**Kick-off: six-wheeled exhibit rover**

We build and look after our own hands-on exhibits in science museums. For the planetary halls we need a six-wheeled rocker-bogie rover. A visitor picks a rock from a panorama, and the rover drives there, finds the rock and lights it with ultraviolet. We will make 20 a year.

What it must do:
- Take an all-round panorama, and measure to a rock 200 to 1,500 mm away.
- Drive at 40 mm/s, climb a 10° ramp, and keep all six wheels down on rounded humps of 30 mm.
- Turn on the spot inside a 500 mm circle, and shift sideways to line up on a rock.
- Run for ten hours on one charge. Our benches have 1 A chargers for 28.8 V nickel-metal hydride, with a 5.5 x 2.1 mm plug.
- Take orders over the halls' 802.11b network, and cut its drives within a quarter of a second when orders stop.

Limits:
- Parked, no more than 400 x 400 mm on the floor; never higher than 450 mm; no more than 7.5 kg.
- Visitors lean on it: 100 N down on the rear edge of its top. Another rover may rest on top behind the head, 67 N. People will also lift it by its head.
- Dry, dusty halls, 10 to 30 °C.
- Floor staff open it and change batteries without tools. A plug put in the wrong socket must not destroy anything.

This is a mid-priced exhibit. Cost counts, but a rover that is out of order costs us more than a better part.

We have a general workshop with machine tools, printers, welding and a paint booth. Local firms do sheet metal, casting, moulding, routing, gears, plating and circuit boards.

**Design reasoning**

**What the hall asks of it**

1. **Load cases.** I take 7.1 kg, or 70 N, centred on the rocker axis. The hard case is the hand: 100 N at 157 mm behind that axis gives 15.7 N·m, or 7.9 N·m in each rocker. The rover stays down, since the hand tips it over the rear axle with 100 x 32 mm = 3.2 N·m and its weight holds it with 70 x 125 mm = 8.8 N·m. A resting rover of 70 N is a lighter case.

**Six wheels that share the weight**

2. **Wheelbase 250, track 260, bogies in front.** The bogie pivot lies 63.5 mm ahead of the rocker axis and about midway between front and middle wheels. The rear wheels then carry 63.5/188.5, a third of the weight, and every wheel about 12 N. The bogies swing 25° each way and the rockers 20°. A middle wheel on a 30 mm hump needs about 18° at the bogie.

3. **Steer four corners, don't skid.** With fixed wheels, turning on the spot drags four tyres sideways: 4 x 12 N x 125 mm = 6.0 N·m at full grip. The same tyres would have to push with almost 12 N each, and that grip is already spent. So each corner steers 90° each way and the axles point at the centre for a turn. For sideways travel the two free middle wheels are bought 60 mm roller wheels.

**Keeping the body level**

4. **Three mitre gears inside the body.** A balance bar across the top would also average the rockers, but it takes the surface that must carry loads and makes a finger trap. The gears are stock: module 1.5, 16 teeth, hardened. At their mean radius of 9.9 mm, 7.9 N·m is about 800 N on a tooth. A bronze spider carries them between two acetal cross plates, which are screwed to the walls.

5. **Shafts of 42CrMo4.** Outside the body they are 5.95 mm thick. Torsion is 16 x 7,850/(π x 5.95³) = 190 MPa, and bending at the step about 185 MPa, 380 MPa combined. Annealed stainless would yield. Quenched and tempered steel yields at about 900 MPa and holds, even with half as much again, 570 MPa, at the step's 1 mm radius. A slit aluminium hub clamps each rocker to its shaft's knurl, so the body can be set level before tightening.

**Corner units**

6. **Drive.** Speed needs 11.2 rpm on a 68 mm tyre. The ramp needs 70 x sin 10° / 4 x 34 mm = 0.10 N·m a wheel; the 332:1 gearmotor is rated at 0.4 and peaks at 1.2. Its front end sits inside the wheel in an aluminium sleeve. The acetal hub runs on that sleeve with 0.15 mm of play, so the sleeve, not the 4 mm motor shaft, takes the heavy loads.

7. **Steering.** The steering axis passes through the tyre's middle. Scrub is at most 12 N x 12.5 mm = 0.15 N·m. A rover resting 60 mm behind the rocker axis brings each rear wheel to 35 N and its scrub to 0.44, against the servo's rated 0.5. Under a leaning hand, at 70 N a wheel, scrub can reach 0.88 and stall the servo until the visitor lets go. An 8 mm spindle in 19 mm of acetal takes the wheel's side loads. A floating brass coupling passes only torque to the servo and allows 0.7 mm of misalignment.

**Head and lamp**

8. **Pan and tilt.** A sail-winch servo pans 185° each way, which closes the panorama. The head sits 7 mm to the right, which lines the lens up with the pan axis. Tilt runs from 57° down to 90° up. A lip inside the mast carries the head, and a keeper below the lip takes the weight when someone lifts the rover by it.

9. **Lamp.** A 4 W T5 tube lies across the nose under the deck's edge, in push-in holders.

**Ten hours, and plugs that can't do harm**

10. **Supply.** Four 7.2 V, 5 Ah model-car packs in series match the chargers and hold 144 Wh. I estimate a mean draw of 8.6 W. The packs stand in two stacks on the floor, ahead of and behind the board shelf, and lift out past it.

11. **Power and wiring.** Two 5 A rails feed the servos, because stalled servos and lamp together take 9.7 A. Each servo and motor has one unbroken lead. The leads of a leg leave the wall in a spiral wrap, enter the rocker's top and loop out at the steering boxes. The rangefinder has the only ZH plug on the boards, so it can't meet a servo's supply.

**Making twenty a year**

Nothing here repays a mould.
- Body tub, legs and steering boxes: 1.52 mm 5052 sheet, laser-cut, folded, anodised. Holes near bends are drilled afterwards.
- Flat frames, brackets, panels and shelf: acetal plate, laser-cut, with threads and bores on the drill press.
- Servo plates, bearing plates, cheeks: acetal, milled. Deck: ABS, milled.
- Wheel hubs, bushes, thrust ring: acetal, turned. Mast: PVC tube, turned.
- Shafts, spindles, pins, sleeves: turned from bar. Rocker hubs and couplings: milled.
- Motor brackets: 1.9 mm S355, laser-cut and folded.
- Bought: gears, servos, gearmotors, tyres, roller wheels, packs, computer, camera, rangefinder, lamp, connectors, screws.

**Assembly and service**

1. Build four corner units, each with its wheel.
2. Build the differential on the bench and screw it into the tub.
3. Push in the keyed shafts and screw on their stop arms.
4. Build each leg round its corner units and slide it on. Level the body and tighten the clamps.
5. Fit end panels, lamp, shelf with boards, packs and plugs.
6. Build mast and head on the deck, plug in its leads and pin it down.

For service, four pins pull out by hand. Two off-centre tabs let the deck go on one way only, and its leads allow 150 mm of lift before they are unplugged. The packs have hook-and-loop straps and keyed plugs.

**Check against the brief**

- Parked size 400 x 400: met, about 333 x 332 with the head forward and level.
- Height 450: met, 391 at the worst tilt.
- Mass 7.5 kg: not shown yet. The 7.1 kg leaves 0.4 kg for the stop button, heat sinks and any larger wheels, to be weighed with them.
- Turning circle 500: met, 432 over the hub screws.
- Sideways travel: met, by 90° of steering.
- Speed 40 mm/s: 11.2 rpm x π x 68 mm gives just that, with nothing to spare; to be tested under load, with a faster gearmotor if it falls short.
- Ramp: met on torque; holding still on it without brakes is to be tested.
- Humps of 30 mm: the joints' travel suffices; climbing them is to be tested. The motor brackets stand only 15 mm above the floor, so a narrow hump beside a tyre can catch them. Do all your humps span the rover's track? If not, it needs larger wheels.
- Panorama: met, 370° of pan.
- Ranging 200 to 1,500 mm: met at the near end. At 50° down the beam would pass 56 mm above the floor at 200 mm, over a low rock. At 57° down, from 291 mm up, it meets the floor 291 / tan 57° = 189 mm ahead. The rangefinder then stays 1.5 mm above the yoke's base, and the leads' span behind the head is 2 mm longer than at 90° up, which their coil gives. The far end is missed: from 319 mm up, the slant to the floor 1,500 mm ahead is 1,534 mm, 2% past the sensor's range, so it needs one that reaches farther.
- Finding the rock and lighting it: to be tested. The parts list must call for a UV-A tube, which it doesn't yet; a germicidal one would harm visitors' eyes and skin.
- Ten hours: to be tested. With 3 Ah packs, 86.4 Wh / 8.6 W would leave no reserve for ageing. The 5 Ah packs at 80% still last 115 / 8.6 = 13.4 hours, but charging takes two thirds longer than with 3 Ah, which the chargers' timers must allow.
- Charger: met, with a 5.5 x 2.1 socket in the rear panel.
- Network: met, by an 802.11b card.
- Stop on lost orders: set to 120 ms, to be tested.
- 100 N on the rear edge: the shafts hold with the hand in the middle; a hand at a corner, the clamps' grip, and the differential's idler pin and acetal frame are to be tested.
- 67 N on top behind the head: a lighter case than the hand, even at this rover's own 70 N; to be tested with it.
- Lifting by the head: to be tested. With a hole that clears the tilt servo's horn, the head's left side would hang on the servo's shaft. The hole is bored to 19.1 mm and runs on the rim of the 19 mm horn, which the left cheek holds, so that the shaft only turns the head.
- 10 to 30 °C: missed. With every servo stalled and 45 °C inside, I estimate the servo converters slightly above their 150 °C limit. They need heat sinks, sized for that case; the converters' losses and the room over the power board have to be worked out first.
- Dust: to be tested; joints and gearmotors have no seals.
- No tools: met, with hand-pulled pins, straps and plugs.
- Wrong plugs: met for the rangefinder's and camera's plugs, and for the battery's plug at the power board. A two-way plug of the rail sockets' VH series might go into one of them; the battery has an XT30 instead, whose contacts, 5 mm apart, can't take the rail's pins at 3.96 mm. The servos share one plug type and the motors another, so they can still be mixed up. A tilt servo with another's orders could drive the head onto the yoke's base, so pan and tilt need plug types of their own. To be tested: the computer's two-way supply plug might go into the three-way serial socket beside it, also XH, and put 5 V on its lines; a motor's two-way plug might go into a servo's three-way socket, also PH, and load its signal pin. Whichever fits must change to another series.
- Cost: not costed; parts and labour for twenty must be priced before release.

Trade-offs I accept, except the light nose and the missing stop button:
- About 44 N on the nose lifts the rear wheels, because the bogie pivots are the front support. Earlier bogie stops wouldn't cure it: humps under front and rear wheels need about 18°, and that still lets the rear wheels rise 188.5 x sin 18° = 58 mm. The brief puts the leaning hand on the rear edge only. Can visitors reach the nose too? If so, the pivots must move to more than 97 mm ahead, where 70 N x 97 mm only just balances 100 N x 68 mm.
- The bearing blocks have 0.2 mm of room in their slots, less than the expected scatter, so some need easing by hand.
- The tub isn't tumbled; its edges are broken by hand.
- The hub screws are right-handed on both sides and rely on thread locker.
- There is no emergency button, only the main switch in the left wall. A stop button within easy reach must be wired in series with it. Its place has to be worked out: behind the end panels it would bar the packs' way out, and on the deck a leaning hand or a resting rover could press it. Its contacts must break 5 A, the rating of the power board's fuse, at the full packs' 35 V: nearly flat packs give more than the usual 3.8 A at the peaks.

The model that follows has neither the stop button nor the heat sinks yet, nor the farther-reaching sensor, the separate servo plugs and a UV-A tube in its parts list. It can't be released without them, nor without larger wheels if any hump is narrower than the track, nor without the moved pivots if visitors can reach the nose.

design.py (build123d, millimetres) builds the pieces and their assembly, and ends with product, the parts list, where each made piece names the folder of its shop programs. Its other words: bodies: what moves as one, the first standing still; joins: how the copies of a body hold; joints: a tree, each at 0 in the pose drawn; stops: copies that meet at the end of a range; couples: gears, screws, belts and cables; rolls: how it runs on the floor; cables: drawn only; order: each copy with the way it comes from, and how far; show: about six seconds of the product at work; along: threaded on before the wire is fixed; carries: the load of its use; yearly: how many are made in a year; spec: the ratings, loads, sizes and flows of such a product; drives: what moves each axis; tools: tool points with their payload. Part 1 of 4:

FILE: design.py
"""Six-wheeled rocker-bogie museum rover. It faces -x; its left side is -y."""
from functools import cache
from math import acos, atan2, cos, degrees, hypot, pi, radians, sin, sqrt, tan

from build123d import *


# ---- Stock and fits
SHEET, BEND_R = 1.52, 1.6                       # 16 gauge aluminium
THIN, PLATE, MEDIUM, THICK = 3.175, 6.35, 7.94, 9.525      # acetal, 1/8 to 3/8 inch
BEND = SHEET + BEND_R
RELIEF, CORNER_GAP = 0.8, 0.5
RUN = 0.05                                      # play of a running fit, off the shaft
SLOT_PLAY, LEAD_IN = 0.2, 0.5
PITCH = {1.6: 0.35, 2: 0.4, 2.5: 0.45, 3: 0.5, 4: 0.7, 5: 0.8, 6: 1, 8: 1}      # the M8 is a fine thread
CLEAR = {2: 2.4, 2.5: 2.9, 3: 3.4, 4: 4.5, 5: 5.5}
CLINCH_HOLE, HUB_CLINCH_HOLE = 4.2, 5.4         # M3 and M4 self-clinching nuts
GROMMET_HOLE, GROMMET_BORE = 10, 7

# ---- Axes
WHEELBASE, TRACK, TYRE_D, MIDDLE_D = 250, 260, 68, 60
ROCKER_Z, ROCKER_SWING = 121, 20
BOGIE_X, BOGIE_Z, BOGIE_SWING = -63.5, 78, 25
MAST_X, YOKE_Z = -84, 272
TILT_X, TILT_Z, HEAD_Y = -28, 325, 7            # the head sits to the right, so that its lens is on the pan axis
PAN, TILT = 30, 22
PAN_RANGE, TILT_RANGE, STEER_RANGE = (-185, 185), (-57, 90), (-90, 90)
SIDES = (-1, 1)
CORNERS = [(end, side) for end in SIDES for side in SIDES]

# ---- Body
BODY_L, BODY_W, BODY_H, BODY_Z = 264, 158, 101, 101
FLOOR_Z, DECK_Z = BODY_Z + SHEET, BODY_Z + BODY_H
WALL_Y, WALL_IN = BODY_W / 2, BODY_W / 2 - SHEET
FLANGE_W, LIP_H = 14, 13
PANEL_X, PANEL_W, PANEL_Z = BODY_L / 2 - SHEET - PLATE, 150, 104.3
PANEL_SCREWS = [(s * y, z) for y, z in ((58, 108), (71, 119), (71, 189)) for s in SIDES]
SHAFT_HOLE = 14
BUNDLE_X = 29
SWITCH_X, SWITCH_Z, SWITCH_HOLE = -85, 148, (12.8, 19.2)
SHELF_L, SHELF_Z, SHELF_TAB_X, SHELF_TAB_W, SHELF_CATCH = 140, 160.5, 56, 13, 0.8
SHELF_ARM_X, SHELF_ARM_W, SHELF_SLIT, SHELF_BAY = 22, 3, 2.5, 9
LATCH_X, LATCH_Z, LATCH_D, LATCH_IN, LATCH_OUT, LATCH_UP, LATCH_R, LATCH_TIP = 95, 187, 4, 12, 11, 14, 5, 0.8
LATCH_GROOVE_W, LATCH_GROOVE_D, PLUNGER_D, PLUNGER_L, PLUNGER_BALL, PLUNGER_GAP = 1.85, 3, 4, 9, 2.5, 0.2
LUG_L, LUG_H, LUG_SCREW_X, LUG_BORE, LUG_MOUTH, LUG_LEAD_IN = 30, 24, 9, 4.1, 0.7, 2
LUG_Y = WALL_IN - SLOT_PLAY - THICK / 2
LATCH_GROOVE_Z = LUG_Y - WALL_Y - LATCH_GROOVE_W / 2
PACK_L, PACK_W, PACK_H = 135, 47, 24            # six sub-C cells
PACKS_X, PACKS_Y, STRAP_W, STRAP_T = 97, 8, 16, 1.5      # two stacks, which lift out past the shelf and the switch
PACK_PLUG_X, PACK_PLUG_Y, PACK_PLUG_W, PACK_PLUG_H, PACK_PLUG_L, PACK_POLES = 10, -36, 15.5, 8, 8, 7.2      # XT60
JACK_Y, JACK_Z, JACK_THREAD, JACK_NOTCH = -63.5, 135, 8, 13      # the charging socket
DECK_KEY_X, DECK_KEY_L, DECK_KEY_H, DECK_KEY_LEAD_IN = 30, 20, 5, 3.5      # tabs on the walls, off centre: the deck goes on one way only
DECK_KEY_Y, DECK_SLOT, DECK_SLOT_DEPTH = WALL_Y - SHEET / 2, (DECK_KEY_L + 0.7, 3.175), DECK_KEY_H + 0.5

# ---- Deck and mast
DECK_L, DECK_W, DECK_T, DECK_R, DECK_EDGE = 330, 282, MEDIUM, 22, 3
NOSE_CUT, NOSE_ANGLE = 104, 30
DECAL_INSET, DECAL_T = 8, 0.2
MAST_D, MAST_BORE, MAST_SINK, MAST_GAP, MAST_SCREW_R = 76, 64, 1, 0.8, 35
MAST_Z = DECK_Z + DECK_T - MAST_SINK
RING_SEAT, RING_D, RING_BORE, RING_PILOT_L, RING_END_PLAY = 70, 68, 16, 3, 0.15
MAST_LIP_BORE, MAST_LIP_T, KEEPER_D = 54, 5, 62
RING_Z = YOKE_Z - PLATE
KEEPER_Z = RING_Z - MAST_LIP_T - RING_END_PLAY - THIN
PAN_TUBE_D, PAN_TUBE_BORE, PAN_TUBE_FLOOR, PAN_SCREW_R = 32, 20, 4, 13
PAN_WINDOW_D, PAN_WINDOW_Z, PAN_BUSH_BORE, PAN_BUSH_L, PAN_CABLE_X, PAN_CABLE_HOLE = 16, 243, 13.6, 8, -21, 13

# ---- Lamp
LAMP_X, LAMP_Z, LAMP_D, LAMP_L, LAMP_CAP = -153, 179, 15.5, 136, 12      # 4 W T5 tube
LAMP_PIN_D, LAMP_PIN_L, LAMP_PIN_PITCH = 2.3, 7, 4.75      # G5 cap
LAMP_BRACKET_X, LAMP_BRACKET_Z = (-161, -119), 163
LAMP_SCREWS = [(-124.5, 168.5), (-124.5, 192)]
HOLDER_D, HOLDER_FLANGE_D, HOLDER_FLANGE, HOLDER_PEG, HOLDER_PEG_L = 16, 22, 3, 5, 3.2
REFLECTOR_T, REFLECTOR_Z = 1.6, 168
LAMP_LEAD_Y, LAMP_LEAD_D = 58, 4
SERVICE_Y, INVERTER_Z, INVERTER_SCREW, FUSE_Z = -68, 150, 25, 148      # inverter and fuse stand in the left corners, beside the packs

# ---- Differential
CROSS_X, CROSS_Z, CROSS_SCREW_Z = 14.3, (103, 150), (111, 127, 143)
CROSS_IN = CROSS_X - PLATE / 2
CROSS_POST_Y, GEAR_WINDOW_Y, GEAR_WINDOW_Z = (38, 54), 14, (-8, 14)
GEAR_TEETH, GEAR_MODULE, GEAR_FACE, GEAR_BACK, GEAR_FRONT, GEAR_HUB, GEAR_BORE = 16, 1.5, 6, 28, 8, 20, 8      # stock mitre gear
KEY_W, KEY_L, KEY_IN_SHAFT, KEY_IN_HUB = 2, 12, 1.2, 1      # DIN 6885
SPIDER, SPIDER_COLLAR_D, SPIDER_STUB, IDLER_SHANK_D, PRESS = 12.7, 10.5, 12.5, 6, 0.02
BLOCK_Y = (GEAR_BACK + RUN + THICK / 2, 61)
BLOCK_Z, BLOCK_TAB_Z, BLOCK_TAB, BLOCK_SCREW_Z, BLOCK_BORE, FRAME_SCREW_L = (-16, 16), (-11, -1), 5, 9, 10, 14
BRIDGE_W, BRIDGE_SCREW_Y, BRIDGE_Z = 23, 7, ROCKER_Z + GEAR_BACK + RUN
SHAFT_D, SHAFT_BODY_D, SHAFT_START, SHAFT_JOURNAL, SHAFT_FLAT = 6, 9.5, 13, (55, 76), 3.5
KEY_Y = (SHAFT_START + GEAR_BACK) / 2
STOP_Y, STOP_FLANK, STOP_FOOT, STOP_SEAT_W = BLOCK_Y[1] - THICK - SLOT_PLAY, (4, 13), 15, THICK + SLOT_PLAY

# ---- Rocker, about its pivot
ROCKER_W, ARCH_TOP = 20, 18.5
ROCKER_IN = ROCKER_W / 2 - SHEET
REAR_KNEE, REAR_SLOPE, REAR_R = 30, 19, 30
FRONT_KNEE, FRONT_SLOPE, FRONT_R = -31, 48, 35
JOGGLE_END, JOGGLE_ANGLE, TAIL_H = 51.4, 40, 33.5
STRIP_REAR, STRIP_FRONT, STRIP_FLANGE, STRIP_SCREW_DROP = 45, 47.5, 10, 5.5
REAR_SCREWS, TOP_SCREWS, FRONT_SCREWS = (17.5, 41.5), (-11.5, 21.5), (28, 43.5)
BUNDLE_IN_X, BUNDLE_HOLE, LEAD_HOLE, STRIP_PILOT = -4, 9.5, 8, 1.75      # the pilot of an ST2.2 tapping screw
WRAP_BORE, WRAP_D, WRAP_R, WRAP_ANGLE, WRAP_TURNS, WRAP_INWARD = 5.6, 7.8, 18, 150, 18, 25
SPIGOT_D, SPIGOT_L, HUB_SPIGOT_L, HUB_PILOT_DEPTH, SPACER_D = 9, 1.4, 1.5, 1.8, 13
ROCKER_HUB_L, ROCKER_HUB_W, ROCKER_HUB_T, ROCKER_BOSS_D, ROCKER_BOSS_H, ROCKER_HUB_SCREW = 40, 21, 4, 20, 15, 15
CLAMP_SLIT, CLAMP_DROP, CLAMP_SEAT, CLAMP_SEAT_D = 1.2, 6, 4, 7.5      # under the boss
CLAMP_Z = (ROCKER_HUB_T + CLAMP_SLIT + ROCKER_BOSS_H) / 2
SHAFT_END = TRACK / 2 + ROCKER_W / 2
KNURL_Y = [(TRACK - ROCKER_W) / 2 - z for z in (ROCKER_BOSS_H - LEAD_IN, ROCKER_HUB_T + CLAMP_SLIT)]      # under the clamp

# ---- Bogie, about its pivot
BOGIE_PIN_D, BOGIE_BUSH_D, BOGIE_SPIGOT = 8, 20, 12
AXLE = (-BOGIE_X, MIDDLE_D / 2 - BOGIE_Z)
WEB_ANGLE, WEB_OFF, WEB_SPAN, WEB_TAB_END = 30, 39, (-6, 11), 28
WEB_SCREWS, WEB_SCREW_OFF = (-1.5, 6.5), 32.5
AXLE_D, AXLE_FLANGE_D, AXLE_FLANGE = 9, 14, 1.8
OMNI_W, OMNI_ROW, OMNI_ORBIT, OMNI_ROLLER_L, OMNI_PIN = 39.4, 10.2, 20.7, 34, 3
OMNI_TURN = 15

# ---- Steering unit: x points to its outer end, from the steering axis
BOX_X, BOX_W, BOX_H, BOX_Z = (-47.5, 26.5), 26.5, 26.5, 83.5
BOX_TABS, TAB_SCREW_X, TAB_SCREW_Y = (9.5, 8.1), (-42.5, 21.3), 9.2
SERVO_PLATE_GAP, SERVO_PLATE_END_GAP = 0.6, 0.4      # the plate hangs from the tabs, clear of the folded walls
BOX_SCREWS = [(-38.2, 16), (-26, 6.5), (-13.3, 16)]
KEY_HOLE_X, KEY_HOLE_Z, KEY_HOLE_D, BOX_GROMMET_Z = 8, 12.5, 11.5, 14
SERVO_Z = BOX_Z + BOX_H + MEDIUM
BEARING_PLATE_L, BEARING_PLATE_W, BEARING_SCREW_X = 41, 26, 15
BEARING_BOSS_D, LEAD_CLIP_Y, LEAD_CLIP_BORE, LEAD_CLIP_T = 13.8, 8.6, 4, 0.8
THRUST_D, THRUST_T = 25, 1
SPINDLE_D, SPINDLE_FLANGE_D, SPINDLE_FLANGE, SPINDLE_PILOT, SPINDLE_SCREW_R = 8, 24, 3.5, 6, 9
E_CLIP_GROOVE_D, E_CLIP_D, E_CLIP_T, E_CLIP_LAND = 6, 12, 0.7, 1.2      # DIN 6799
SPINDLE_Z = BOX_Z - PLATE - THRUST_T - SPINDLE_FLANGE
COUPLING_D, COUPLING_T, COUPLING_GAP, COUPLING_FLOAT, TANG_W, TANG_H, DRIVE_HEAD_D = 19, 4.8, 0.5, 0.7, 3.5, 4.3, 5.5      # Oldham coupling

# ---- Servos: length, width, shaft from the near end, case below and above the flange's seat, flange, hole pitches, screw, horn face, the lead's boot
STEER_SERVO = dict(l=43, w=22, shaft=12, below=19.5, above=6, flange=3, pitch=(50, 12), screw=2.5, horn=14, boot=3)
PAN_SERVO = dict(l=40, w=20, shaft=10, below=27, above=10, flange=2.5, pitch=(48, 10), screw=2.5, horn=17.5, boot=1)
TILT_SERVO = dict(l=32.5, w=17, shaft=9, below=21, above=7.5, flange=2.5, pitch=(39.5, 8), screw=2.5, horn=15, boot=0.5)
HORN_D, HORN_T, HORN_R, HORN_PILOT, BOOT_Z = 19, 3, 7, 8, 4.5
COUPLING_Z = SERVO_Z - STEER_SERVO["horn"] - COUPLING_GAP - COUPLING_T
E_CLIP_Z = COUPLING_Z - E_CLIP_LAND - E_CLIP_T - RUN
PAN_HORN_Z = DECK_Z - PLATE + PAN_SERVO["horn"]
PAN_TUBE_Z = PAN_HORN_Z + COUPLING_T + COUPLING_GAP

# ---- Corner wheel, along its axle from the steering axis outward
TYRE_W, TYRE_BORE, TREAD_DEPTH, TREAD_BLOCKS = 25, 48.8, 1.2, 36
RIM_D, HUB_D, HUB_TIP_D, HUB_TIP = 50, 52, 15, 26
HUB_RECESS_D, HUB_RECESS_END, HUB_ROOM_END, HUB_NECK_D, HUB_NECK_END = 45, -5, 12, 14, 20
HEX_AF, ADAPTER_D, ADAPTER_START, SET_SCREW_AT = 9, 11, 9, 12.3
COLLAR_D, COLLAR_BORE, COLLAR_T = 15, 6.4, 3.5
SLEEVE_D, SLEEVE_START, SLEEVE_END, SLEEVE_SCREW_R = 36, -16, 8, 15.3
MOTOR_D, MOTOR_L, MOTOR_FACE, MOTOR_SCREW_R, MOTOR_BOSS, MOTOR_SHAFT_D, MOTOR_SHAFT_L = 25, 45, 6, 8.5, 7, 4, 9.5
MOTOR_CAP_L = 9
BRACKET_T, BRACKET_R, BRACKET_W, BRACKET_TOP_W, BRACKET_FOOT, GUSSET_REACH, GUSSET_Z = 1.9, 2.9, 37, 26, -19, 20, (2, 28)

# ---- Head: a is forward of the tilt axis, b above it
HEAD_IN, HEAD_R, HEAD_NOSE = 36.3, 35.7, 54
HOOD_T, HOOD_W, HOOD_NOSE, HOOD_WRAP = 0.76, 90, 55.5, 225
HOOD_TAB_A, HOOD_TAB_L, HOOD_SCREW_A, HOOD_CHIN_ANGLE = 42.5, 9, 31, -60
HOOD_SLOT_W, HOOD_SLOT = 15, (-175, -92)
ARM_T, ARM_L, ARM_SEAT_D, ARM_SEAT, SERVO_SPACER = 3.04, 31, 6, 0.5, 8
CHEEK_IN = HEAD_IN - SERVO_SPACER + TILT_SERVO["horn"] + ARM_T
CHEEK_R, CHEEK_EDGE, YOKE_L, YOKE_SCREW_X = 37.5, 3, 76, 19.5
PIVOT_D, PIVOT_L, PIVOT_THREAD, PIVOT_HEAD_D, PIVOT_HEAD = 6, 10, 9.5, 10, 4.5     # ISO 7379 shoulder screw
SENSOR_A, SENSOR_B, SENSOR_TAB_B, SENSOR_SCREW_B, SENSOR_SPACER = 9.5, (-26, 30), (13, 25), -15, 5
CAMERA_Y, CAMERA_B, CAMERA_SCREWS = -HEAD_Y, -2, [(2, 24), (-25, -20)]
CAMERA_LED, LENS_BASE_T = (-14, 23), 5
RANGER_Y, RANGER_B, RANGER_PITCH, RANGER_SOCKET = 22, 3, 37, (-5, 9.5, 0)
SENSOR_LEADS, SENSOR_LEAD_D = [(1, -10), (12, 21)], 9.5

# ---- Boards on the shelf: middle, size, hole pitches
BOARD_T, BOARD_SPACER = 1.6, 4
BOARD_Z = SHELF_Z + PLATE + BOARD_SPACER
POWER_BOARD = dict(at=(-27, -42), size=(86, 60), pitch=(78, 52))
CONTROL_BOARD = dict(at=(45, 0), size=(50, 124), pitch=(42, 116))
COMPUTER = dict(at=(-26, 34), size=(89, 64), pitch=(81, 56))
USB_Y, USB_H, USB_PLUG_L = 17, 7, 28            # on the computer's front edge, beside the pan servo

# ---- Keyed connectors. JST series, and XT30 for the battery: pitch, length beyond the outer pins, width, height of the socket, height when mated
JST = dict(GH=(1.25, 4.5, 4.25, 4.1, 7.3), ZH=(1.5, 3, 3.5, 4.5, 5.6), PH=(2, 3.9, 4.5, 6, 8), XH=(2.5, 4.9, 5.75, 7, 9.8), VH=(3.96, 5.8, 9.7, 11, 16.5), XT30=(5, 5.2, 5.2, 9, 16.5))
CONNECTORS = dict(Battery=("XT30", 2), Rail=("VH", 6), Supply=("XH", 2), Serial=("XH", 3), Signal=("PH", 3), Motor=("PH", 2), Analogue=("ZH", 3), Camera=("GH", 4))
JST_AMPS = dict(GH=1, ZH=1, PH=2, XH=3, VH=10)
SHROUD, SHROUD_FLOOR, SHROUD_KEY = 0.6, 1.5, 1.6
PIN_HOLE, VH_PEG_HOLE, VH_PEG = dict(VH=1.7, XT30=2), 1.45, (1.5, 3.4)
SIDE_NAMES = ("left", "right")
CORNER_NAMES = [f"{end} {side}" for end in ("front", "rear") for side in SIDE_NAMES]
# kind, place, turn
POWER_SOCKETS = dict(battery=("Battery", (-64, -42), 90), controller=("Rail", (10, -42), 90), computer=("Supply", (10, -23.8), 0))
CONTROL_SOCKETS = dict(supply=("Rail", (26, -40), 90), lamp=("Supply", (25, -20), 90), pan=("Signal", (25, -10), 90), tilt=("Signal", (25, 0), 90), ranger=("Analogue", (25, 10), 90),
                       serial=("Serial", (25, 22), 90),
                       **{f"{name} {what}": (kind, (x, side * (50.5 - 4.5 * end)), 0) for name, (end, side) in zip(CORNER_NAMES, CORNERS)
                          for what, kind, x in (("servo", "Signal", 40), ("motor", "Motor", 53))})
COMPUTER_SOCKETS = dict(supply=("Supply", (-10, 6.5), 0), serial=("Serial", (3, 6.5), 0))

UP, DOWN = (0, 0, 1), (0, 0, -1)
BASE = (Align.CENTER, Align.CENTER, Align.MIN)


# ---- Sketches and features

def polar(r, angle):
    return r * cos(radians(angle)), r * sin(radians(angle))


def circle_of(r, count, start=0):
    return [polar(r, start + k * 360 / count) for k in range(count)]


def four(pitch):
    return [(i * pitch[0] / 2, j * pitch[1] / 2) for i, j in CORNERS]


def side_view(y):
    """Sketch plane with x and z; it extrudes toward -y."""
    return Plane((0, y, 0), (1, 0, 0), (0, -1, 0))


def end_view(x):
    """Sketch plane with y and z; it extrudes toward +x."""
    return Plane((x, 0, 0), (0, 1, 0), (1, 0, 0))


def outline(points):
    """A polygon through (x, y) or (x, y, corner radius)."""
    with BuildSketch() as sketch:
        with BuildLine():
            Polyline(*[p[:2] for p in points], close=True)
        make_face()
        for x, y, r in (p for p in points if len(p) > 2 and p[2]):
            fillet(sketch.vertices().sort_by_distance((x, y, 0))[0], r)
    return sketch.sketch


def bent(path, t=SHEET, r=BEND_R):
    """The section of sheet whose middle follows path; a third number is that bend's inside radius."""
    ways = [atan2(b[1] - a[1], b[0] - a[0]) for a, b in zip(path, path[1:])]
    faces = {1: [], -1: []}
    for p, before, after in zip(path, ways[:1] + ways, ways + ways[-1:]):
        turn = (after - before + pi) % (2 * pi) - pi
        across, reach = before + turn / 2 + pi / 2, t / 2 / cos(turn / 2)
        for hand, face in faces.items():
            radius = turn and (p[2] if len(p) > 2 else r) + t * (hand * turn < 0)
            face.append((p[0] + hand * reach * cos(across), p[1] + hand * reach * sin(across), radius))
    return outline(faces[-1] + faces[1][::-1])


def slab(plane, sketch, depth, mode=Mode.ADD, both=False):
    extrude(plane * sketch, depth, dir=plane.z_dir, both=both, mode=mode)


def block(x, y, z, mode=Mode.ADD):
    with Locations((sum(x) / 2, sum(y) / 2, sum(z) / 2)):
        Box(abs(x[1] - x[0]), abs(y[1] - y[0]), abs(z[1] - z[0]), mode=mode)


def turned(profile, mode=Mode.ADD):
    """Revolves (radius, z) about the z axis."""
    revolve(Plane.XZ * outline(profile), Axis.Z, mode=mode)


def groove(d, start, width):
    """Round the z axis, down to the diameter d."""
    turned([(d / 2, start), (d, start), (d, start + width), (d / 2, start + width)], Mode.SUBTRACT)


def pegs(places, way, d, length, mode=Mode.ADD):
    with Locations(*[Plane(p, z_dir=way) for p in places]):
        Cylinder(d / 2, length, align=BASE, mode=mode)


def holes(places, way, d, depth):
    pegs(places, way, d, depth, Mode.SUBTRACT)


def lead_in(places, way, d, depth=LEAD_IN):
    """Countersinks the mouths of bores."""
    with Locations(*[Plane(p, z_dir=way) for p in places]):
        Cone(d / 2 + depth, d / 2, depth, align=BASE, mode=Mode.SUBTRACT)


def tapped(places, way, d, engaged):
    """Blind threads for screws that go in by engaged."""
    thread = round(engaged + 1.6 * PITCH[d], 1)
    holes(places, way, d, thread)
    holes(places, way, d - PITCH[d], thread + 2 * PITCH[d])


def at_z(points, z):
    return [(x, y, z) for x, y in points]


def at_y(points, y):
    return [(x, y, z) for x, z in points]


def at_x(points, x):
    return [(x, y, z) for y, z in points]


# ---- Body

def deck_key():
    """A tab on the wall's top edge; its sloping corners guide the deck fore and aft."""
    half = [(DECK_KEY_L / 2, 0, 0), (DECK_KEY_L / 2, DECK_KEY_H - DECK_KEY_LEAD_IN, 0), (DECK_KEY_L / 2 - DECK_KEY_LEAD_IN, DECK_KEY_H, 2)]
    return outline([(DECK_KEY_X + s * x, BODY_H + z, r) for s in SIDES for x, z, r in half[::-s]])


def make_tub():
    """Folded from one blank; the origin is the middle of its underside."""
    flat_x, flat_y, mid = BODY_L / 2 - BEND, WALL_Y - BEND, SHEET / 2
    local = lambda points: [(u, z - BODY_Z) for u, z in points]
    with BuildPart() as tub:
        slab(end_view(0), bent([(mid - WALL_Y, BODY_H), (mid - WALL_Y, mid), (WALL_Y - mid, mid), (WALL_Y - mid, BODY_H)]), flat_x - RELIEF, both=True)
        slab(side_view(0), bent([(mid - BODY_L / 2, LIP_H), (mid - BODY_L / 2, mid), (BODY_L / 2 - mid, mid), (BODY_L / 2 - mid, LIP_H)]), flat_y - RELIEF, both=True)
        for end, side in CORNERS:
            x, y = end * (BODY_L / 2 - mid), side * (WALL_Y - mid)
            slab(Plane.XY.offset(LIP_H + CORNER_GAP), bent([(end * PANEL_X, y), (x, y), (x, side * (WALL_Y - FLANGE_W))]), BODY_H - LIP_H - CORNER_GAP)
        for end in SIDES:
            block((end * BODY_L / 2, end * (BODY_L / 2 - SHEET)), (-WALL_Y, WALL_Y), (BEND + RELIEF, LIP_H))
            holes(at_x(local(PANEL_SCREWS), end * BODY_L / 2), (-end, 0, 0), CLEAR[3], SHEET)
        for side in SIDES:
            y, inward = side * WALL_Y, (0, -side, 0)
            holes(at_y(local([(0, ROCKER_Z)]), y), inward, SHAFT_HOLE, SHEET)
            holes(at_y(local([(BUNDLE_X, ROCKER_Z)]), y), inward, GROMMET_HOLE, SHEET)
            holes(at_y(local([(end * CROSS_X, z) for end in SIDES for z in CROSS_SCREW_Z]), y), inward, CLEAR[3], SHEET)
            holes(at_y(local([(end * LATCH_X, LATCH_Z) for end in SIDES]), y), inward, LATCH_D + SLOT_PLAY, SHEET)
            holes(at_y(local(LAMP_SCREWS), y), inward, CLINCH_HOLE, SHEET)
            slab(side_view(side * DECK_KEY_Y), deck_key(), mid, both=True)
        holes([(BODY_L / 2, JACK_Y, JACK_Z - BODY_Z)], (-1, 0, 0), JACK_NOTCH, SHEET)
        with BuildSketch(Plane.XZ):
            with Locations(*local([(end * SHELF_TAB_X, SHELF_Z + (PLATE + SLOT_PLAY) / 2) for end in SIDES])):
                Rectangle(SHELF_TAB_W + SLOT_PLAY, PLATE + SLOT_PLAY)
        extrude(amount=WALL_Y, both=True, mode=Mode.SUBTRACT)
        with BuildSketch(Plane.XZ):
            with Locations(*local([(SWITCH_X, SWITCH_Z)])):
                Rectangle(*SWITCH_HOLE)
        extrude(amount=WALL_Y, mode=Mode.SUBTRACT)
        with BuildSketch():      # slots for the battery straps
            with Locations(*[(end * PACKS_X + s * (PACK_W + STRAP_T) / 2, PACKS_Y) for end, s in CORNERS]):
                Rectangle(STRAP_T + 1.5, STRAP_W + SLOT_PLAY)
        extrude(amount=SHEET, mode=Mode.SUBTRACT)
    return tub.part


def make_end_panel(front):
    """Its inner face is x = 0, its lower edge z = 0."""
    local = lambda points: [(y, z - PANEL_Z) for y, z in points]
    with BuildPart() as panel:
        block((0, PLATE), (-PANEL_W / 2, PANEL_W / 2), (0, DECK_Z - PANEL_Z))
        holes(at_x(local(PANEL_SCREWS), 0), (1, 0, 0), 3, PLATE)
        if front:      # behind the reflector
            holes(at_x(local([(s * LAMP_LEAD_Y, LAMP_Z) for s in SIDES]), 0), (1, 0, 0), LAMP_LEAD_D, PLATE)
            holes(at_x(local([(-SERVICE_Y, INVERTER_Z + s * INVERTER_SCREW) for s in SIDES]), 0), (1, 0, 0), 2, PLATE)
        else:
            holes(at_x(local([(SERVICE_Y, FUSE_Z)]), 0), (1, 0, 0), 3, PLATE)
            holes(at_x(local([(JACK_Y, JACK_Z)]), 0), (1, 0, 0), JACK_THREAD, PLATE)
    return panel.part


def make_reflector():
    with BuildPart() as reflector:
        block((0, REFLECTOR_T), (RELIEF - WALL_Y, WALL_Y - RELIEF), (0, DECK_Z - REFLECTOR_Z))
        holes(at_x([(y, z - REFLECTOR_Z) for y, z in PANEL_SCREWS[4:]], 0), (1, 0, 0), CLEAR[3], REFLECTOR_T)
        holes([(0, s * LAMP_LEAD_Y, LAMP_Z - REFLECTOR_Z) for s in SIDES], (1, 0, 0), LAMP_LEAD_D, REFLECTOR_T)
    return reflector.part


def make_lamp_bracket(side):
    """About the lamp's axis; the face on the wall is y = 0."""
    front, rear = (x - LAMP_X for x in LAMP_BRACKET_X)
    low, top = LAMP_BRACKET_Z - LAMP_Z, DECK_Z - LAMP_Z
    with BuildPart() as bracket:
        slab(side_view(PLATE), outline([(front, top), (front, low, 9), (rear, low, 2), (rear, top)]), PLATE)
        holes([(x - LAMP_X, 0, z - LAMP_Z) for x, z in LAMP_SCREWS], (0, 1, 0), CLEAR[3], PLATE)
        holes([(0, 0, 0)], (0, 1, 0), HOLDER_PEG, HOLDER_PEG_L + 0.3)
        if side < 0:
            mirror(about=Plane.XZ, mode=Mode.REPLACE)
    return bracket.part


def board_screws(board):
    return [(board["at"][0] + x, board["at"][1] + y) for x, y in four(board["pitch"])]


def make_shelf():
    """Lies on the cross plates. Its tabs, on springy arms, snap into the windows of the tub's walls."""
    edge = WALL_IN - SLOT_PLAY
    with BuildPart() as shelf:
        with BuildSketch():
            RectangleRounded(SHELF_L, 2 * edge, 2)
            with Locations(*[(end * SHELF_TAB_X, 0) for end in SIDES]):
                Rectangle(SHELF_TAB_W, 2 * (WALL_IN + SHELF_CATCH))
            for end, slit in zip(SIDES, (SHELF_SLIT, SHELF_BAY)):      # the legs' leads go down through the rear slits
                with Locations(*[(end * SHELF_L / 2, side * (edge - SHELF_ARM_W - slit / 2)) for side in SIDES]):
                    SlotOverall(SHELF_L - 2 * SHELF_ARM_X, slit, mode=Mode.SUBTRACT)
            for board, shift, length in ((POWER_BOARD, -13, 36), (COMPUTER, -14, 36), (CONTROL_BOARD, 0, 26)):
                with Locations((board["at"][0] + shift, board["at"][1])):
                    RectangleRounded(length, board["pitch"][1] - 10, 8, mode=Mode.SUBTRACT)
        extrude(amount=PLATE)
        chamfer(shelf.faces().sort_by(Axis.Z)[0].edges().filter_by(lambda e: abs(e.center().Y) > WALL_IN + SHELF_CATCH / 2), SHELF_CATCH)
        holes(at_z([p for board in (POWER_BOARD, CONTROL_BOARD, COMPUTER) for p in board_screws(board)], 0), UP, 3, PLATE)
    return shelf.part


def make_board(board, sockets):
    """The bare circuit board, with the large holes for its power sockets' pins and pegs."""
    with BuildPart() as bare:
        with BuildSketch():
            Rectangle(*board["size"])
        extrude(amount=BOARD_T)
        holes(at_z(four(board["pitch"]), 0), UP, 3.2, BOARD_T)
        for kind, (x, y), turn in sockets.values():
            series, ways = CONNECTORS[kind]
            if series in PIN_HOLE:
                at, pins = Location((x - board["at"][0], y - board["at"][1], 0), (0, 0, turn)), [(k - (ways - 1) / 2) * JST[series][0] for k in range(ways)]
                holes([(at * Pos(u, 0)).position for u in pins], UP, PIN_HOLE[series], BOARD_T)
                if series == "VH":
                    holes([(at * Pos(pins[0] - VH_PEG[0], VH_PEG[1])).position], UP, VH_PEG_HOLE, BOARD_T)
    return bare.part


def make_power_board():
    return make_board(POWER_BOARD, POWER_SOCKETS)


def make_controller_board():
    return make_board(CONTROL_BOARD, CONTROL_SOCKETS)


# ---- Deck and mast

LUG_SCREWS = [(end * LATCH_X + s * LUG_SCREW_X, side * LUG_Y) for end, side in CORNERS for s in SIDES]
MAST_SCREWS = circle_of(MAST_SCREW_R, 4, 45)


def deck_outline(inset=0):
    x, y, r = DECK_L / 2 - inset, DECK_W / 2 - inset, DECK_R - inset
    knee = NOSE_CUT - DECK_L / 2 + inset * tan(radians(NOSE_ANGLE / 2))
    nose = y - (knee + x) * tan(radians(NOSE_ANGLE))
    return outline([(x, -y, r), (x, y, r), (knee, y, 2 * DECK_R - inset), (-x, nose, r), (-x, -nose, r), (knee, -y, 2 * DECK_R - inset)])


def make_deck():
    with BuildPart() as deck:
        slab(Plane.XY, deck_outline(), DECK_T)
        fillet(deck.edges().filter_by(Plane.XY), DECK_EDGE)
        holes([(MAST_X, 0, 0)], UP, MAST_BORE, DECK_T)
        holes([(MAST_X, 0, DECK_T)], DOWN, MAST_D + SLOT_PLAY, MAST_SINK)
        holes([(MAST_X + x, y, 0) for x, y in MAST_SCREWS], UP, CLEAR[3], DECK_T)
        holes(at_z(LUG_SCREWS, 0), UP, 3, DECK_T)      # under the decal
        with BuildSketch():      # for the tabs on the walls
            with Locations(*[(DECK_KEY_X, side * DECK_KEY_Y) for side in SIDES]):
                SlotOverall(*DECK_SLOT)
        extrude(amount=DECK_SLOT_DEPTH, mode=Mode.SUBTRACT)
    return deck.part


def make_decal():
    with BuildPart() as decal:
        slab(Plane.XY, deck_outline(DECAL_INSET), DECAL_T)
        holes([(MAST_X, 0, 0)], UP, MAST_D + 1, DECAL_T)
    return decal.part


def make_deck_lug():
    """Hangs under the deck with +y to the wall, and takes a latch pin, whose groove a ball plunger catches from below."""
    with BuildPart() as lug:
        block((-LUG_L / 2, LUG_L / 2), (-THICK / 2, THICK / 2), (-LUG_H, 0))
        chamfer(lug.edges().filter_by(Axis.X).group_by(Axis.Z)[0].sort_by(Axis.Y)[-1], LUG_LEAD_IN)
        holes([(s * LUG_SCREW_X, 0, 0) for s in SIDES], DOWN, CLEAR[3], LUG_H)
        holes([(0, -THICK / 2, LATCH_Z - DECK_Z)], (0, 1, 0), LUG_BORE, THICK)
        lead_in([(0, THICK / 2, LATCH_Z - DECK_Z)], (0, -1, 0), LUG_BORE, LUG_MOUTH)
        holes([(0, 0, -LUG_H)], UP, PLUNGER_D, LUG_H + LATCH_Z - DECK_Z)
    return lug.part


def make_latch_pin():
    """Its origin is where it enters the wall; the handle is out at +z."""
    with BuildPart() as pin:
        with BuildLine() as path:
            FilletPolyline((0, 0, -LATCH_IN), (0, 0, LATCH_OUT), (LATCH_UP, 0, LATCH_OUT), radius=LATCH_R)
        with BuildSketch(Plane.XY.offset(-LATCH_IN)):
            Circle(LATCH_D / 2)
        sweep(path=path.line)
        chamfer(pin.faces().filter_by(GeomType.PLANE).edges(), LATCH_TIP)
        groove(LATCH_GROOVE_D, LATCH_GROOVE_Z, LATCH_GROOVE_W)
    return pin.part


def make_mast():
    """The lip inside its top is the pan bearing."""
    top, ledge, lip = YOKE_Z - MAST_GAP - MAST_Z, RING_Z - MAST_Z, MAST_LIP_BORE / 2
    with BuildPart() as mast:
        turned([(MAST_BORE / 2, 0), (MAST_D / 2 - 0.4, 0), (MAST_D / 2, 0.4), (MAST_D / 2, top), (RING_SEAT / 2 + LEAD_IN, top), (RING_SEAT / 2, top - LEAD_IN),
                (RING_SEAT / 2, ledge), (lip + LEAD_IN, ledge), (lip, ledge - LEAD_IN), (lip, ledge - MAST_LIP_T), (MAST_BORE / 2, ledge - MAST_LIP_T)])
        tapped(at_z(MAST_SCREWS, 0), UP, 3, 7)
    return mast.part


def servo_middle(servo):
    """From the shaft to the middle of the case."""
    return servo["l"] / 2 - servo["shaft"]


def servo_screws(servo):
    return [(x - servo_middle(servo), y) for x, y in four(servo["pitch"])]


def make_pan_plate():
    """Carries the pan servo under the deck."""
    with BuildPart() as plate:
        with BuildSketch():
            with Locations((0, servo_middle(PAN_SERVO) / 2)):
                RectangleRounded(64, 74, 6)
            with Locations((0, servo_middle(PAN_SERVO))):
                Rectangle(PAN_SERVO["w"] + 0.5, PAN_SERVO["l"] + 0.5, mode=Mode.SUBTRACT)
        extrude(amount=PLATE)
        holes(at_z(MAST_SCREWS, 0), UP, CLEAR[3], PLATE)
        holes([(y, -x, 0) for x, y in servo_screws(PAN_SERVO)], UP, PAN_SERVO["screw"], PLATE)
        holes([(PAN_CABLE_X, 0, 0)], UP, PAN_CABLE_HOLE, PLATE)
    return plate.part


def tang(root, end):
    """Cuts two flats on a stub of the spindle's diameter, for the coupling's middle slot."""
    for s in SIDES:
        block((s * (TANG_W - RUN) / 2, s * SPINDLE_D), (-SPINDLE_D, SPINDLE_D), (root, end), Mode.SUBTRACT)


def make_pan_tube():
    """From the pan coupling up to the keeper; the head's leads leave by its side."""
    top, r, bore, stub = KEEPER_Z - PAN_TUBE_Z, PAN_TUBE_D / 2, PAN_TUBE_BORE / 2, (SPINDLE_D - RUN) / 2
    with BuildPart() as tube:
        turned([(0, -TANG_H), (stub - LEAD_IN, -TANG_H), (stub, LEAD_IN - TANG_H), (stub, 0), (r - 0.5, 0), (r, 0.5), (r, top), (bore + LEAD_IN, top), (bore, top - LEAD_IN),
                (bore, PAN_TUBE_FLOOR), (0, PAN_TUBE_FLOOR)])
        tang(0, -TANG_H)
        tapped(at_z(circle_of(PAN_SCREW_R, 3), top), DOWN, 3, 30 - (YOKE_Z + THICK - KEEPER_Z))
        holes([(0, 0, PAN_WINDOW_Z - PAN_TUBE_Z)], (-1, 0, 0), PAN_WINDOW_D, r)
    return tube.part


def make_thrust_ring():
    """Carries the head: its flange lies on the mast's lip, its spigot runs in it, and its nose centres the pan tube."""
    spigot, nose, seat = (MAST_LIP_BORE - SLOT_PLAY) / 2, PAN_TUBE_BORE / 2 - RUN, KEEPER_Z + THIN - RING_Z
    end = seat - THIN - RING_PILOT_L
    with BuildPart() as ring:
        turned([(RING_BORE / 2, end), (nose - 0.3, end), (nose, end + 0.3), (nose, seat), (spigot - LEAD_IN, seat), (spigot, seat + LEAD_IN), (spigot, 0), (RING_D / 2, 0),
                (RING_D / 2, PLATE), (RING_BORE / 2, PLATE)])
        holes(at_z(circle_of(PAN_SCREW_R, 3), PLATE), DOWN, CLEAR[3], PLATE - seat)
    return ring.part


def make_keeper():
    """Reaches under the mast's lip, and bears the rover when it is lifted by its head."""
    with BuildPart() as keeper:
        Cylinder(KEEPER_D / 2, THIN, align=BASE)
        holes([(0, 0, 0)], UP, PAN_TUBE_BORE + SLOT_PLAY, THIN)
        holes(at_z(circle_of(PAN_SCREW_R, 3), 0), UP, CLEAR[3], THIN)
    return keeper.part


# ---- Yoke and head

def head_point(a, b):
    return -a, b


def head_polar(r, angle):
    return head_point(*polar(r, angle))


ARM_SCREWS = circle_of(HORN_R, 3, -90)
TILT_SERVO_SCREWS = [(y, x) for x, y in servo_screws(TILT_SERVO)]
RANGER_SCREWS = [(RANGER_Y, RANGER_B + s * RANGER_PITCH / 2) for s in SIDES]
SIDE_Y = HEAD_IN + PLATE / 2


def make_yoke_base():
    with BuildPart() as base:
        block((-YOKE_L / 2, YOKE_L / 2), (HEAD_Y - CHEEK_IN, HEAD_Y + CHEEK_IN), (0, THICK))
        holes([(0, 0, 0)], UP, PAN_TUBE_BORE, THICK)
        holes(at_z(circle_of(PAN_SCREW_R, 3), 0), UP, CLEAR[3], THICK)
        for side in SIDES:
            tapped([(s * YOKE_SCREW_X, HEAD_Y + side * CHEEK_IN, THICK / 2) for s in SIDES], (0, -side, 0), 3, 16 - THICK)
    return base.part


def cheek_outline():
    """A disc about the tilt axis, with a tail down to the yoke base."""
    front, rear, low = -YOKE_L / 2 - TILT_X, YOKE_L / 2 - TILT_X + 1, YOKE_Z - TILT_Z
    heel = (rear, low + 11)
    touch = polar(CHEEK_R, degrees(atan2(heel[1], heel[0]) + acos(CHEEK_R / hypot(*heel))))
    tail = outline([(front, 0), (front, low), (rear, low), (*heel, 8), touch])
    with BuildSketch() as cheek:
        Circle(CHEEK_R)
        add(tail)
        fillet(cheek.vertices().sort_by_distance((front, -CHEEK_R, 0))[0], 3.2)
    return cheek.sketch


def make_cheek(side):
    """About the tilt axis; its inner face is y = 0."""
    with BuildPart() as cheek:
        slab(side_view(THICK), cheek_outline(), THICK)
        fillet(cheek.edges().group_by(Axis.Y)[-1].filter_by(lambda e: e.center().Z > YOKE_Z - TILT_Z + 1), CHEEK_EDGE)
        holes([(s * YOKE_SCREW_X - TILT_X, 0, YOKE_Z + THICK / 2 - TILT_Z) for s in SIDES], (0, 1, 0), CLEAR[3], THICK)
        if side > 0:
            holes([(0, 0, 0)], (0, 1, 0), PIVOT_D, THICK)
            holes([(0, THICK, 0)], (0, -1, 0), PIVOT_HEAD_D + 0.5, CHEEK_IN + THICK - HEAD_IN - PLATE - PIVOT_L + 0.6)
        else:
            holes([(0, 0, ARM_L)], (0, 1, 0), CLEAR[3], THICK)
            holes([(0, THICK, ARM_L)], (0, -1, 0), ARM_SEAT_D, ARM_SEAT)
            holes(at_y(ARM_SCREWS, 0), (0, 1, 0), 5.1, 2.6)      # the heads of the arm's screws sit in these
            mirror(about=Plane.XZ, mode=Mode.REPLACE)
    return cheek.part


def make_tilt_arm():
    """Ties the tilt servo's horn to the left cheek."""
    with BuildPart() as arm:
        slab(side_view(0), outline([(-15, -11.5, 11), (15, -11.5, 11), (4.2, ARM_L + 4, 4), (-4.2, ARM_L + 4, 4)]), ARM_T)
        holes([(0, 0, 0)], (0, -1, 0), HORN_PILOT, ARM_T)
        holes(at_y(ARM_SCREWS, 0), (0, -1, 0), CLEAR[2.5], ARM_T)
        holes([(0, 0, ARM_L)], (0, -1, 0), 3, ARM_T)
    return arm.part


def make_head_side(side):
    """About the tilt axis, centred in y; a tab stands up through the hood."""
    chin = head_polar(HEAD_R, 2 * degrees(atan2(HEAD_R, HEAD_NOSE)) - 90)
    nose = outline([(0, 0), (0, HEAD_R), head_point(HEAD_NOSE, HEAD_R), chin])
    with BuildPart() as plate:
        with BuildSketch(Plane.XZ):
            Circle(HEAD_R)
            add(nose)
            with Locations(head_point(HOOD_TAB_A, HEAD_R)):
                Rectangle(HOOD_TAB_L, 3)
            with Locations(head_point(SENSOR_A + PLATE / 2, sum(SENSOR_TAB_B) / 2)):
                Rectangle(PLATE + SLOT_PLAY, SENSOR_TAB_B[1] - SENSOR_TAB_B[0] + SLOT_PLAY, mode=Mode.SUBTRACT)
        extrude(amount=PLATE / 2, both=True)
        face, through = -PLATE / 2, (0, 1, 0)
        holes(at_y([head_point(SENSOR_A + PLATE / 2, SENSOR_SCREW_B)], face), through, CLEAR[2.5], PLATE)
        tapped([(-HOOD_SCREW_A, 0, HEAD_R)], DOWN, 3, 8 - HOOD_T)
        tapped(at_y([head_polar(HEAD_R, HOOD_CHIN_ANGLE)], 0), at_y([head_polar(-1, HOOD_CHIN_ANGLE)], 0)[0], 3, 8 - HOOD_T)
        if side > 0:
            holes([(0, face, 0)], through, 5, PLATE)
        else:
            holes([(0, face, 0)], through, HORN_D + 2 * RUN, PLATE)      # runs on the horn's rim
            holes(at_y(TILT_SERVO_SCREWS, face), through, 2.5, PLATE)
    return plate.part


def make_sensor_plate():
    """Joins the head's sides and carries camera and rangefinder; its rear face is x = 0."""
    with BuildPart() as plate:
        block((-PLATE, 0), (-HEAD_IN, HEAD_IN), SENSOR_B)
        block((-PLATE, 0), (0.3 - HEAD_IN - PLATE, HEAD_IN + PLATE - 0.3), SENSOR_TAB_B)
        holes(at_x(CAMERA_SCREWS + RANGER_SCREWS, 0), (-1, 0, 0), 2.5, PLATE)
        holes(at_x(SENSOR_LEADS, 0), (-1, 0, 0), SENSOR_LEAD_D, PLATE)
        for side in SIDES:
            tapped([(-PLATE / 2, side * HEAD_IN, SENSOR_SCREW_B)], (0, -side, 0), 2.5, 12 - PLATE)
    return plate.part


def hood_slot(more):
    return outline([(0, 0), *(head_polar(2 * HEAD_R, a + s * degrees(more / HEAD_R)) for s, a in zip(SIDES, HOOD_SLOT))])


def make_hood():
    outer, end = HEAD_R + HOOD_T, 90 + HOOD_WRAP
    with BuildPart() as hood:
        with BuildSketch(Plane.XZ):
            with BuildLine():
                for r in (HEAD_R, outer):
                    ThreePointArc(head_polar(r, 90), head_polar(r, 180), head_polar(r, end))
                Line(head_polar(HEAD_R, end), head_polar(outer, end))
                Polyline((0, HEAD_R), (-HOOD_NOSE, HEAD_R), (-HOOD_NOSE, outer), (0, outer))
            make_face()
        extrude(amount=HOOD_W / 2, both=True)
        fillet(hood.edges().filter_by(Axis.Z).group_by(Axis.X)[0], 3)
        with BuildSketch(Plane.XY.offset(HEAD_R)):
            with Locations(*[(-HOOD_TAB_A, side * SIDE_Y) for side in SIDES]):
                Rectangle(HOOD_TAB_L + 2 * SLOT_PLAY, PLATE + SLOT_PLAY)
        extrude(amount=HOOD_T, mode=Mode.SUBTRACT)
        for side in SIDES:
            holes([(-HOOD_SCREW_A, side * SIDE_Y, HEAD_R)], UP, CLEAR[3], HOOD_T)
            holes(at_y([head_polar(HEAD_R - 1, HOOD_CHIN_ANGLE)], side * SIDE_Y), at_y([head_polar(1, HOOD_CHIN_ANGLE)], 0)[0], CLEAR[3], 3)
        slab(side_view(-HEAD_Y), hood_slot(0), HOOD_SLOT_W / 2, Mode.SUBTRACT, both=True)      # for the leads
    return hood.part


def make_tilt_washer():
    with BuildPart() as washer:
        Cylinder(8, THIN, align=BASE)
        holes([(0, 0, 0)], UP, PIVOT_D + 0.3, THIN)
    return washer.part


# ---- Differential

def make_cross_plate():
    """One of two that span the tub; about the rocker axis, centred in x."""
    low, top = (z - ROCKER_Z for z in CROSS_Z)
    with BuildPart() as plate:
        slab(end_view(0), outline([(-WALL_IN, low, 2.5), (WALL_IN, low, 2.5), (WALL_IN, top), (-WALL_IN, top)]), PLATE / 2, both=True)
        across = (-PLATE / 2, PLATE / 2)
        block(across, (-GEAR_WINDOW_Y, GEAR_WINDOW_Y), (top, BRIDGE_Z + THICK + 1 - ROCKER_Z))
        block(across, (-GEAR_WINDOW_Y, GEAR_WINDOW_Y), GEAR_WINDOW_Z, Mode.SUBTRACT)
        block(across, (-SPIDER / 2, SPIDER / 2), (GEAR_WINDOW_Z[0], SPIDER / 2))
        for side in SIDES:
            block(across, [side * y for y in CROSS_POST_Y], (top, SHELF_Z - ROCKER_Z))
            for y in BLOCK_Y:
                block((-PLATE, PLATE), [side * y + s * (THICK + SLOT_PLAY) / 2 for s in SIDES], (BLOCK_TAB_Z[0] - SLOT_PLAY / 2, BLOCK_TAB_Z[1] + SLOT_PLAY / 2), Mode.SUBTRACT)
            tapped([(0, side * WALL_IN, z - ROCKER_Z) for z in CROSS_SCREW_Z], (0, -side, 0), 3, 8 - SHEET)
        holes(at_x([*CROSS_PLATE_SCREWS, (0, 0)], -PLATE / 2), (1, 0, 0), CLEAR[3], PLATE)
    return plate.part


CROSS_PLATE_SCREWS = [(side * y, BLOCK_SCREW_Z) for side in SIDES for y in BLOCK_Y] + [(side * BRIDGE_SCREW_Y, BRIDGE_Z + THICK / 2 - ROCKER_Z) for side in SIDES]


def make_bearing_block():
    """The shaft enters from +y. It runs in the outer block's reamed bore and passes clear through the inner block, which takes its gear's thrust."""
    with BuildPart() as bearing:
        block((-CROSS_IN, CROSS_IN), (-THICK / 2, THICK / 2), BLOCK_Z)
        block((-CROSS_IN - BLOCK_TAB, CROSS_IN + BLOCK_TAB), (-THICK / 2, THICK / 2), BLOCK_TAB_Z)
        holes([(0, -THICK / 2, 0)], (0, 1, 0), BLOCK_BORE, THICK)
        lead_in([(0, THICK / 2, 0)], (0, -1, 0), BLOCK_BORE)
        for end in SIDES:
            tapped([(end * CROSS_IN, 0, BLOCK_SCREW_Z)], (-end, 0, 0), 3, FRAME_SCREW_L - PLATE)
    return bearing.part


def make_bridge():
    """Holds the top of the idler's pin."""
    with BuildPart() as bridge:
        Box(2 * CROSS_IN, BRIDGE_W, THICK, align=BASE)
        holes([(0, 0, 0)], UP, GEAR_BORE, THICK)
        lead_in([(0, 0, 0)], UP, GEAR_BORE)
        for end in SIDES:
            tapped([(end * CROSS_IN, s * BRIDGE_SCREW_Y, THICK / 2) for s in SIDES], (-end, 0, 0), 3, FRAME_SCREW_L - PLATE)
    return bridge.part


def gear_journal(end):
    """(radius, z) of the collar that a gear's front bears on and the greased journal that it turns on."""
    r, collar = (GEAR_BORE - RUN) / 2, GEAR_FRONT - RUN
    return [(SPIDER_COLLAR_D / 2, SPIDER / 2), (SPIDER_COLLAR_D / 2, collar), (r, collar), (r, end - LEAD_IN), (r - LEAD_IN, end), (0, end)]

def make_spider():
    """Screwed to both cross plates. Its stubs, along z, carry the side gears; the idler's pin is pressed in from +y."""
    half = gear_journal(SPIDER_STUB)
    with BuildPart() as spider:
        Box(2 * CROSS_IN, SPIDER, SPIDER)
        turned([*((r, -z) for r, z in half[::-1]), *half])
        holes([(0, SPIDER / 2, 0)], (0, -1, 0), IDLER_SHANK_D, SPIDER)
        lead_in([(0, SPIDER / 2, 0)], (0, -1, 0), IDLER_SHANK_D)
        for end in SIDES:
            tapped([(end * CROSS_IN, 0, 0)], (-end, 0, 0), 3, 10 - PLATE)
    return spider.part


def make_idler_pin():
    """About the rocker axis."""
    r, end = (IDLER_SHANK_D + PRESS) / 2, 1 - SPIDER / 2
    with BuildPart() as pin:
        turned([(0, end), (r - 0.3, end), (r, end + 0.8), (r, SPIDER / 2), *gear_journal(BRIDGE_Z + THICK - ROCKER_Z - 0.5)])
    return pin.part


def stop_flank():
    """At the end of the swing these points lie on a cross plate."""
    a = radians(ROCKER_SWING)
    return [(CROSS_IN * cos(a) - h * sin(a), CROSS_IN * sin(a) + h * cos(a)) for h in STOP_FLANK]


STOP_TOP = stop_flank()[-1][1]


def make_stop_arm():
    """Screwed onto the shaft's flat, beside the outer block: it ends the swing, and keeps the shaft in."""
    half = [(STOP_FOOT / 2, SHAFT_FLAT), *stop_flank()]
    with BuildPart() as arm:
        slab(Plane.XZ, outline(half + [(-x, z) for x, z in half[::-1]]), THICK / 2, both=True)
        holes([(0, 0, STOP_TOP)], DOWN, CLEAR[4], STOP_TOP)
    return arm.part


def make_rocker_shaft():
    """Along z, measured from the rover's middle; keyway and flat face +x. It is knurled under the hub's clamp."""
    seat, body, journal, r = (GEAR_BORE - PRESS) / 2, SHAFT_BODY_D / 2, BLOCK_BORE / 2 - RUN, (SHAFT_D - RUN) / 2
    start, end = SHAFT_JOURNAL
    with BuildPart() as shaft:
        turned([(0, SHAFT_START), (seat - LEAD_IN, SHAFT_START), (seat, SHAFT_START + LEAD_IN), (seat, GEAR_BACK), (body, GEAR_BACK), (body, start - 0.5), (journal, start),
                (journal, end - 0.3), (journal - 0.3, end), (r, end, 1), (r, SHAFT_END - 0.3), (r - 0.3, SHAFT_END), (0, SHAFT_END)])
        with BuildSketch(Plane((GEAR_BORE / 2 - KEY_IN_SHAFT, 0, KEY_Y), UP, (1, 0, 0))):
            SlotOverall(KEY_L, KEY_W)
        extrude(amount=KEY_W, mode=Mode.SUBTRACT)
        block((SHAFT_FLAT, BLOCK_BORE), (-BLOCK_BORE, BLOCK_BORE), [STOP_Y + s * STOP_SEAT_W / 2 for s in SIDES], Mode.SUBTRACT)
        holes([(SHAFT_FLAT, 0, STOP_Y)], (-1, 0, 0), 4, BLOCK_BORE)
        tapped([(0, 0, SHAFT_END)], DOWN, 4, 6.5)
    return shaft.part


# ---- Rocker

def on_rear(along, above=0):
    a = radians(REAR_SLOPE)
    return REAR_KNEE + along * cos(a) + above * sin(a), ARCH_TOP - along * sin(a) + above * cos(a)


def on_front(along, above=0):
    a = radians(FRONT_SLOPE)
    return FRONT_KNEE - along * cos(a) - above * sin(a), ARCH_TOP - along * sin(a) + above * cos(a)


def on_top(x, above=0):
    return x, ARCH_TOP + above


STRIP_SCREWS = [place(u, -STRIP_SCREW_DROP) for place, row in ((on_front, FRONT_SCREWS), (on_top, TOP_SCREWS), (on_rear, REAR_SCREWS)) for u in row]
BOGIE_PIVOT = (BOGIE_X, BOGIE_Z - ROCKER_Z)


def rocker_outline():
    """The nose's corner meets the front steering box's end, and its toe the box's floor: they are the bogie's stops."""
    swing, (bx, bz) = radians(BOGIE_SWING), BOGIE_PIVOT
    box_end, box_floor = BOGIE_X + WHEELBASE / 2 + BOX_X[0], BOX_Z - BOGIE_Z
    reach = lambda p: (bx - p[0]) * cos(swing) + (p[1] - bz) * sin(swing)
    corner = on_front((box_end - reach(on_front(0))) / (reach(on_front(1)) - reach(on_front(0))))
    toe = lambda ahead, drop=0: (bx - ahead * cos(swing) - (box_floor - drop) * sin(swing), bz - ahead * sin(swing) + (box_floor - drop) * cos(swing))
    return outline([corner, (*toe(11.5), 2), (*toe(21), 1), (*toe(21, 5), 2), (-68, -57, 14), (-50, -52, 10), (-39, -25, 20), (-20, -11.5, 30), (32, -11.5, 50), (52, -15, 12),
                    (*on_rear(42.5, -TAIL_H), 2), (*on_rear(88, -TAIL_H), 9), (121, -26, 8), (115, -15.5, 5), (92, -10.5, 20), (*on_rear(JOGGLE_END + 3), 3),
                    (REAR_KNEE, ARCH_TOP, REAR_R + SHEET), (FRONT_KNEE, ARCH_TOP, FRONT_R + SHEET)])


def make_rocker_plate(side, inner):
    """The tail steps out to take the rear steering box."""
    near, far = ROCKER_IN + SHEET / 2, BOX_W / 2 + SHEET / 2
    run = (far - near) / tan(radians(JOGGLE_ANGLE))
    along = Plane((REAR_KNEE, 0, ARCH_TOP), (cos(radians(REAR_SLOPE)), 0, -sin(radians(REAR_SLOPE))), (sin(radians(REAR_SLOPE)), 0, cos(radians(REAR_SLOPE))))
    with BuildPart() as plate:
        slab(along, bent([(-130, near), (JOGGLE_END - run, near), (JOGGLE_END, far), (110, far)]), 110, both=True)
        slab(side_view(BOX_W), rocker_outline(), BOX_W, Mode.INTERSECT)
        through = lambda points, d: holes(at_y(points, 0), (0, 1, 0), d, BOX_W)
        through([(0, 0)], SPIGOT_D)
        through([BOGIE_PIVOT], BOGIE_SPIGOT)
        through(STRIP_SCREWS, CLEAR[2])
        through([(WHEELBASE / 2 + x, BOX_Z + z - ROCKER_Z) for x, z in BOX_SCREWS], CLEAR[3])
        if inner:
            through([(s * ROCKER_HUB_SCREW, 0) for s in SIDES], HUB_CLINCH_HOLE)
        if (side < 0) != inner:
            mirror(about=Plane.XZ, mode=Mode.REPLACE)
    return plate.part


def make_rocker_strip():
    """The rocker's top: three straights with flanges, and two narrower knees between them."""
    mid, y = -SHEET / 2, ROCKER_IN - SHEET / 2
    knee = lambda x, slope, way: (x + way * mid * tan(radians(slope / 2)), ARCH_TOP + mid)
    channel = bent([(-y, -STRIP_FLANGE), (-y, mid), (y, mid), (y, -STRIP_FLANGE)])
    with BuildPart() as strip:
        path = [on_front(STRIP_FRONT, mid), (*knee(FRONT_KNEE, FRONT_SLOPE, -1), FRONT_R), (*knee(REAR_KNEE, REAR_SLOPE, 1), REAR_R), on_rear(STRIP_REAR, mid)]
        slab(side_view(0), bent(path), ROCKER_IN - BEND - CORNER_GAP, both=True)
        for place, (start, end) in ((on_front, (STRIP_FRONT, FRONT_SCREWS[0] - 4)), (on_top, (TOP_SCREWS[0] - 3, TOP_SCREWS[1] + 3)), (on_rear, (REAR_SCREWS[0] - 4, STRIP_REAR))):
            a, b = (Vector(x, 0, z) for x, z in (place(start), place(end)))
            slab(Plane(a, (0, 1, 0), b - a), channel, (b - a).length)
        holes(at_y(STRIP_SCREWS, -ROCKER_IN), (0, 1, 0), STRIP_PILOT, ROCKER_W)
        for place, u, d in ((on_front, 35, LEAD_HOLE), (on_top, BUNDLE_IN_X, BUNDLE_HOLE), (on_top, 14, LEAD_HOLE), (on_rear, 20, LEAD_HOLE), (on_rear, 33.5, LEAD_HOLE)):
            a, b = (Vector(x, 0, z) for x, z in (place(u), place(u, -1)))
            holes([a], b - a, d, SHEET)
    return strip.part
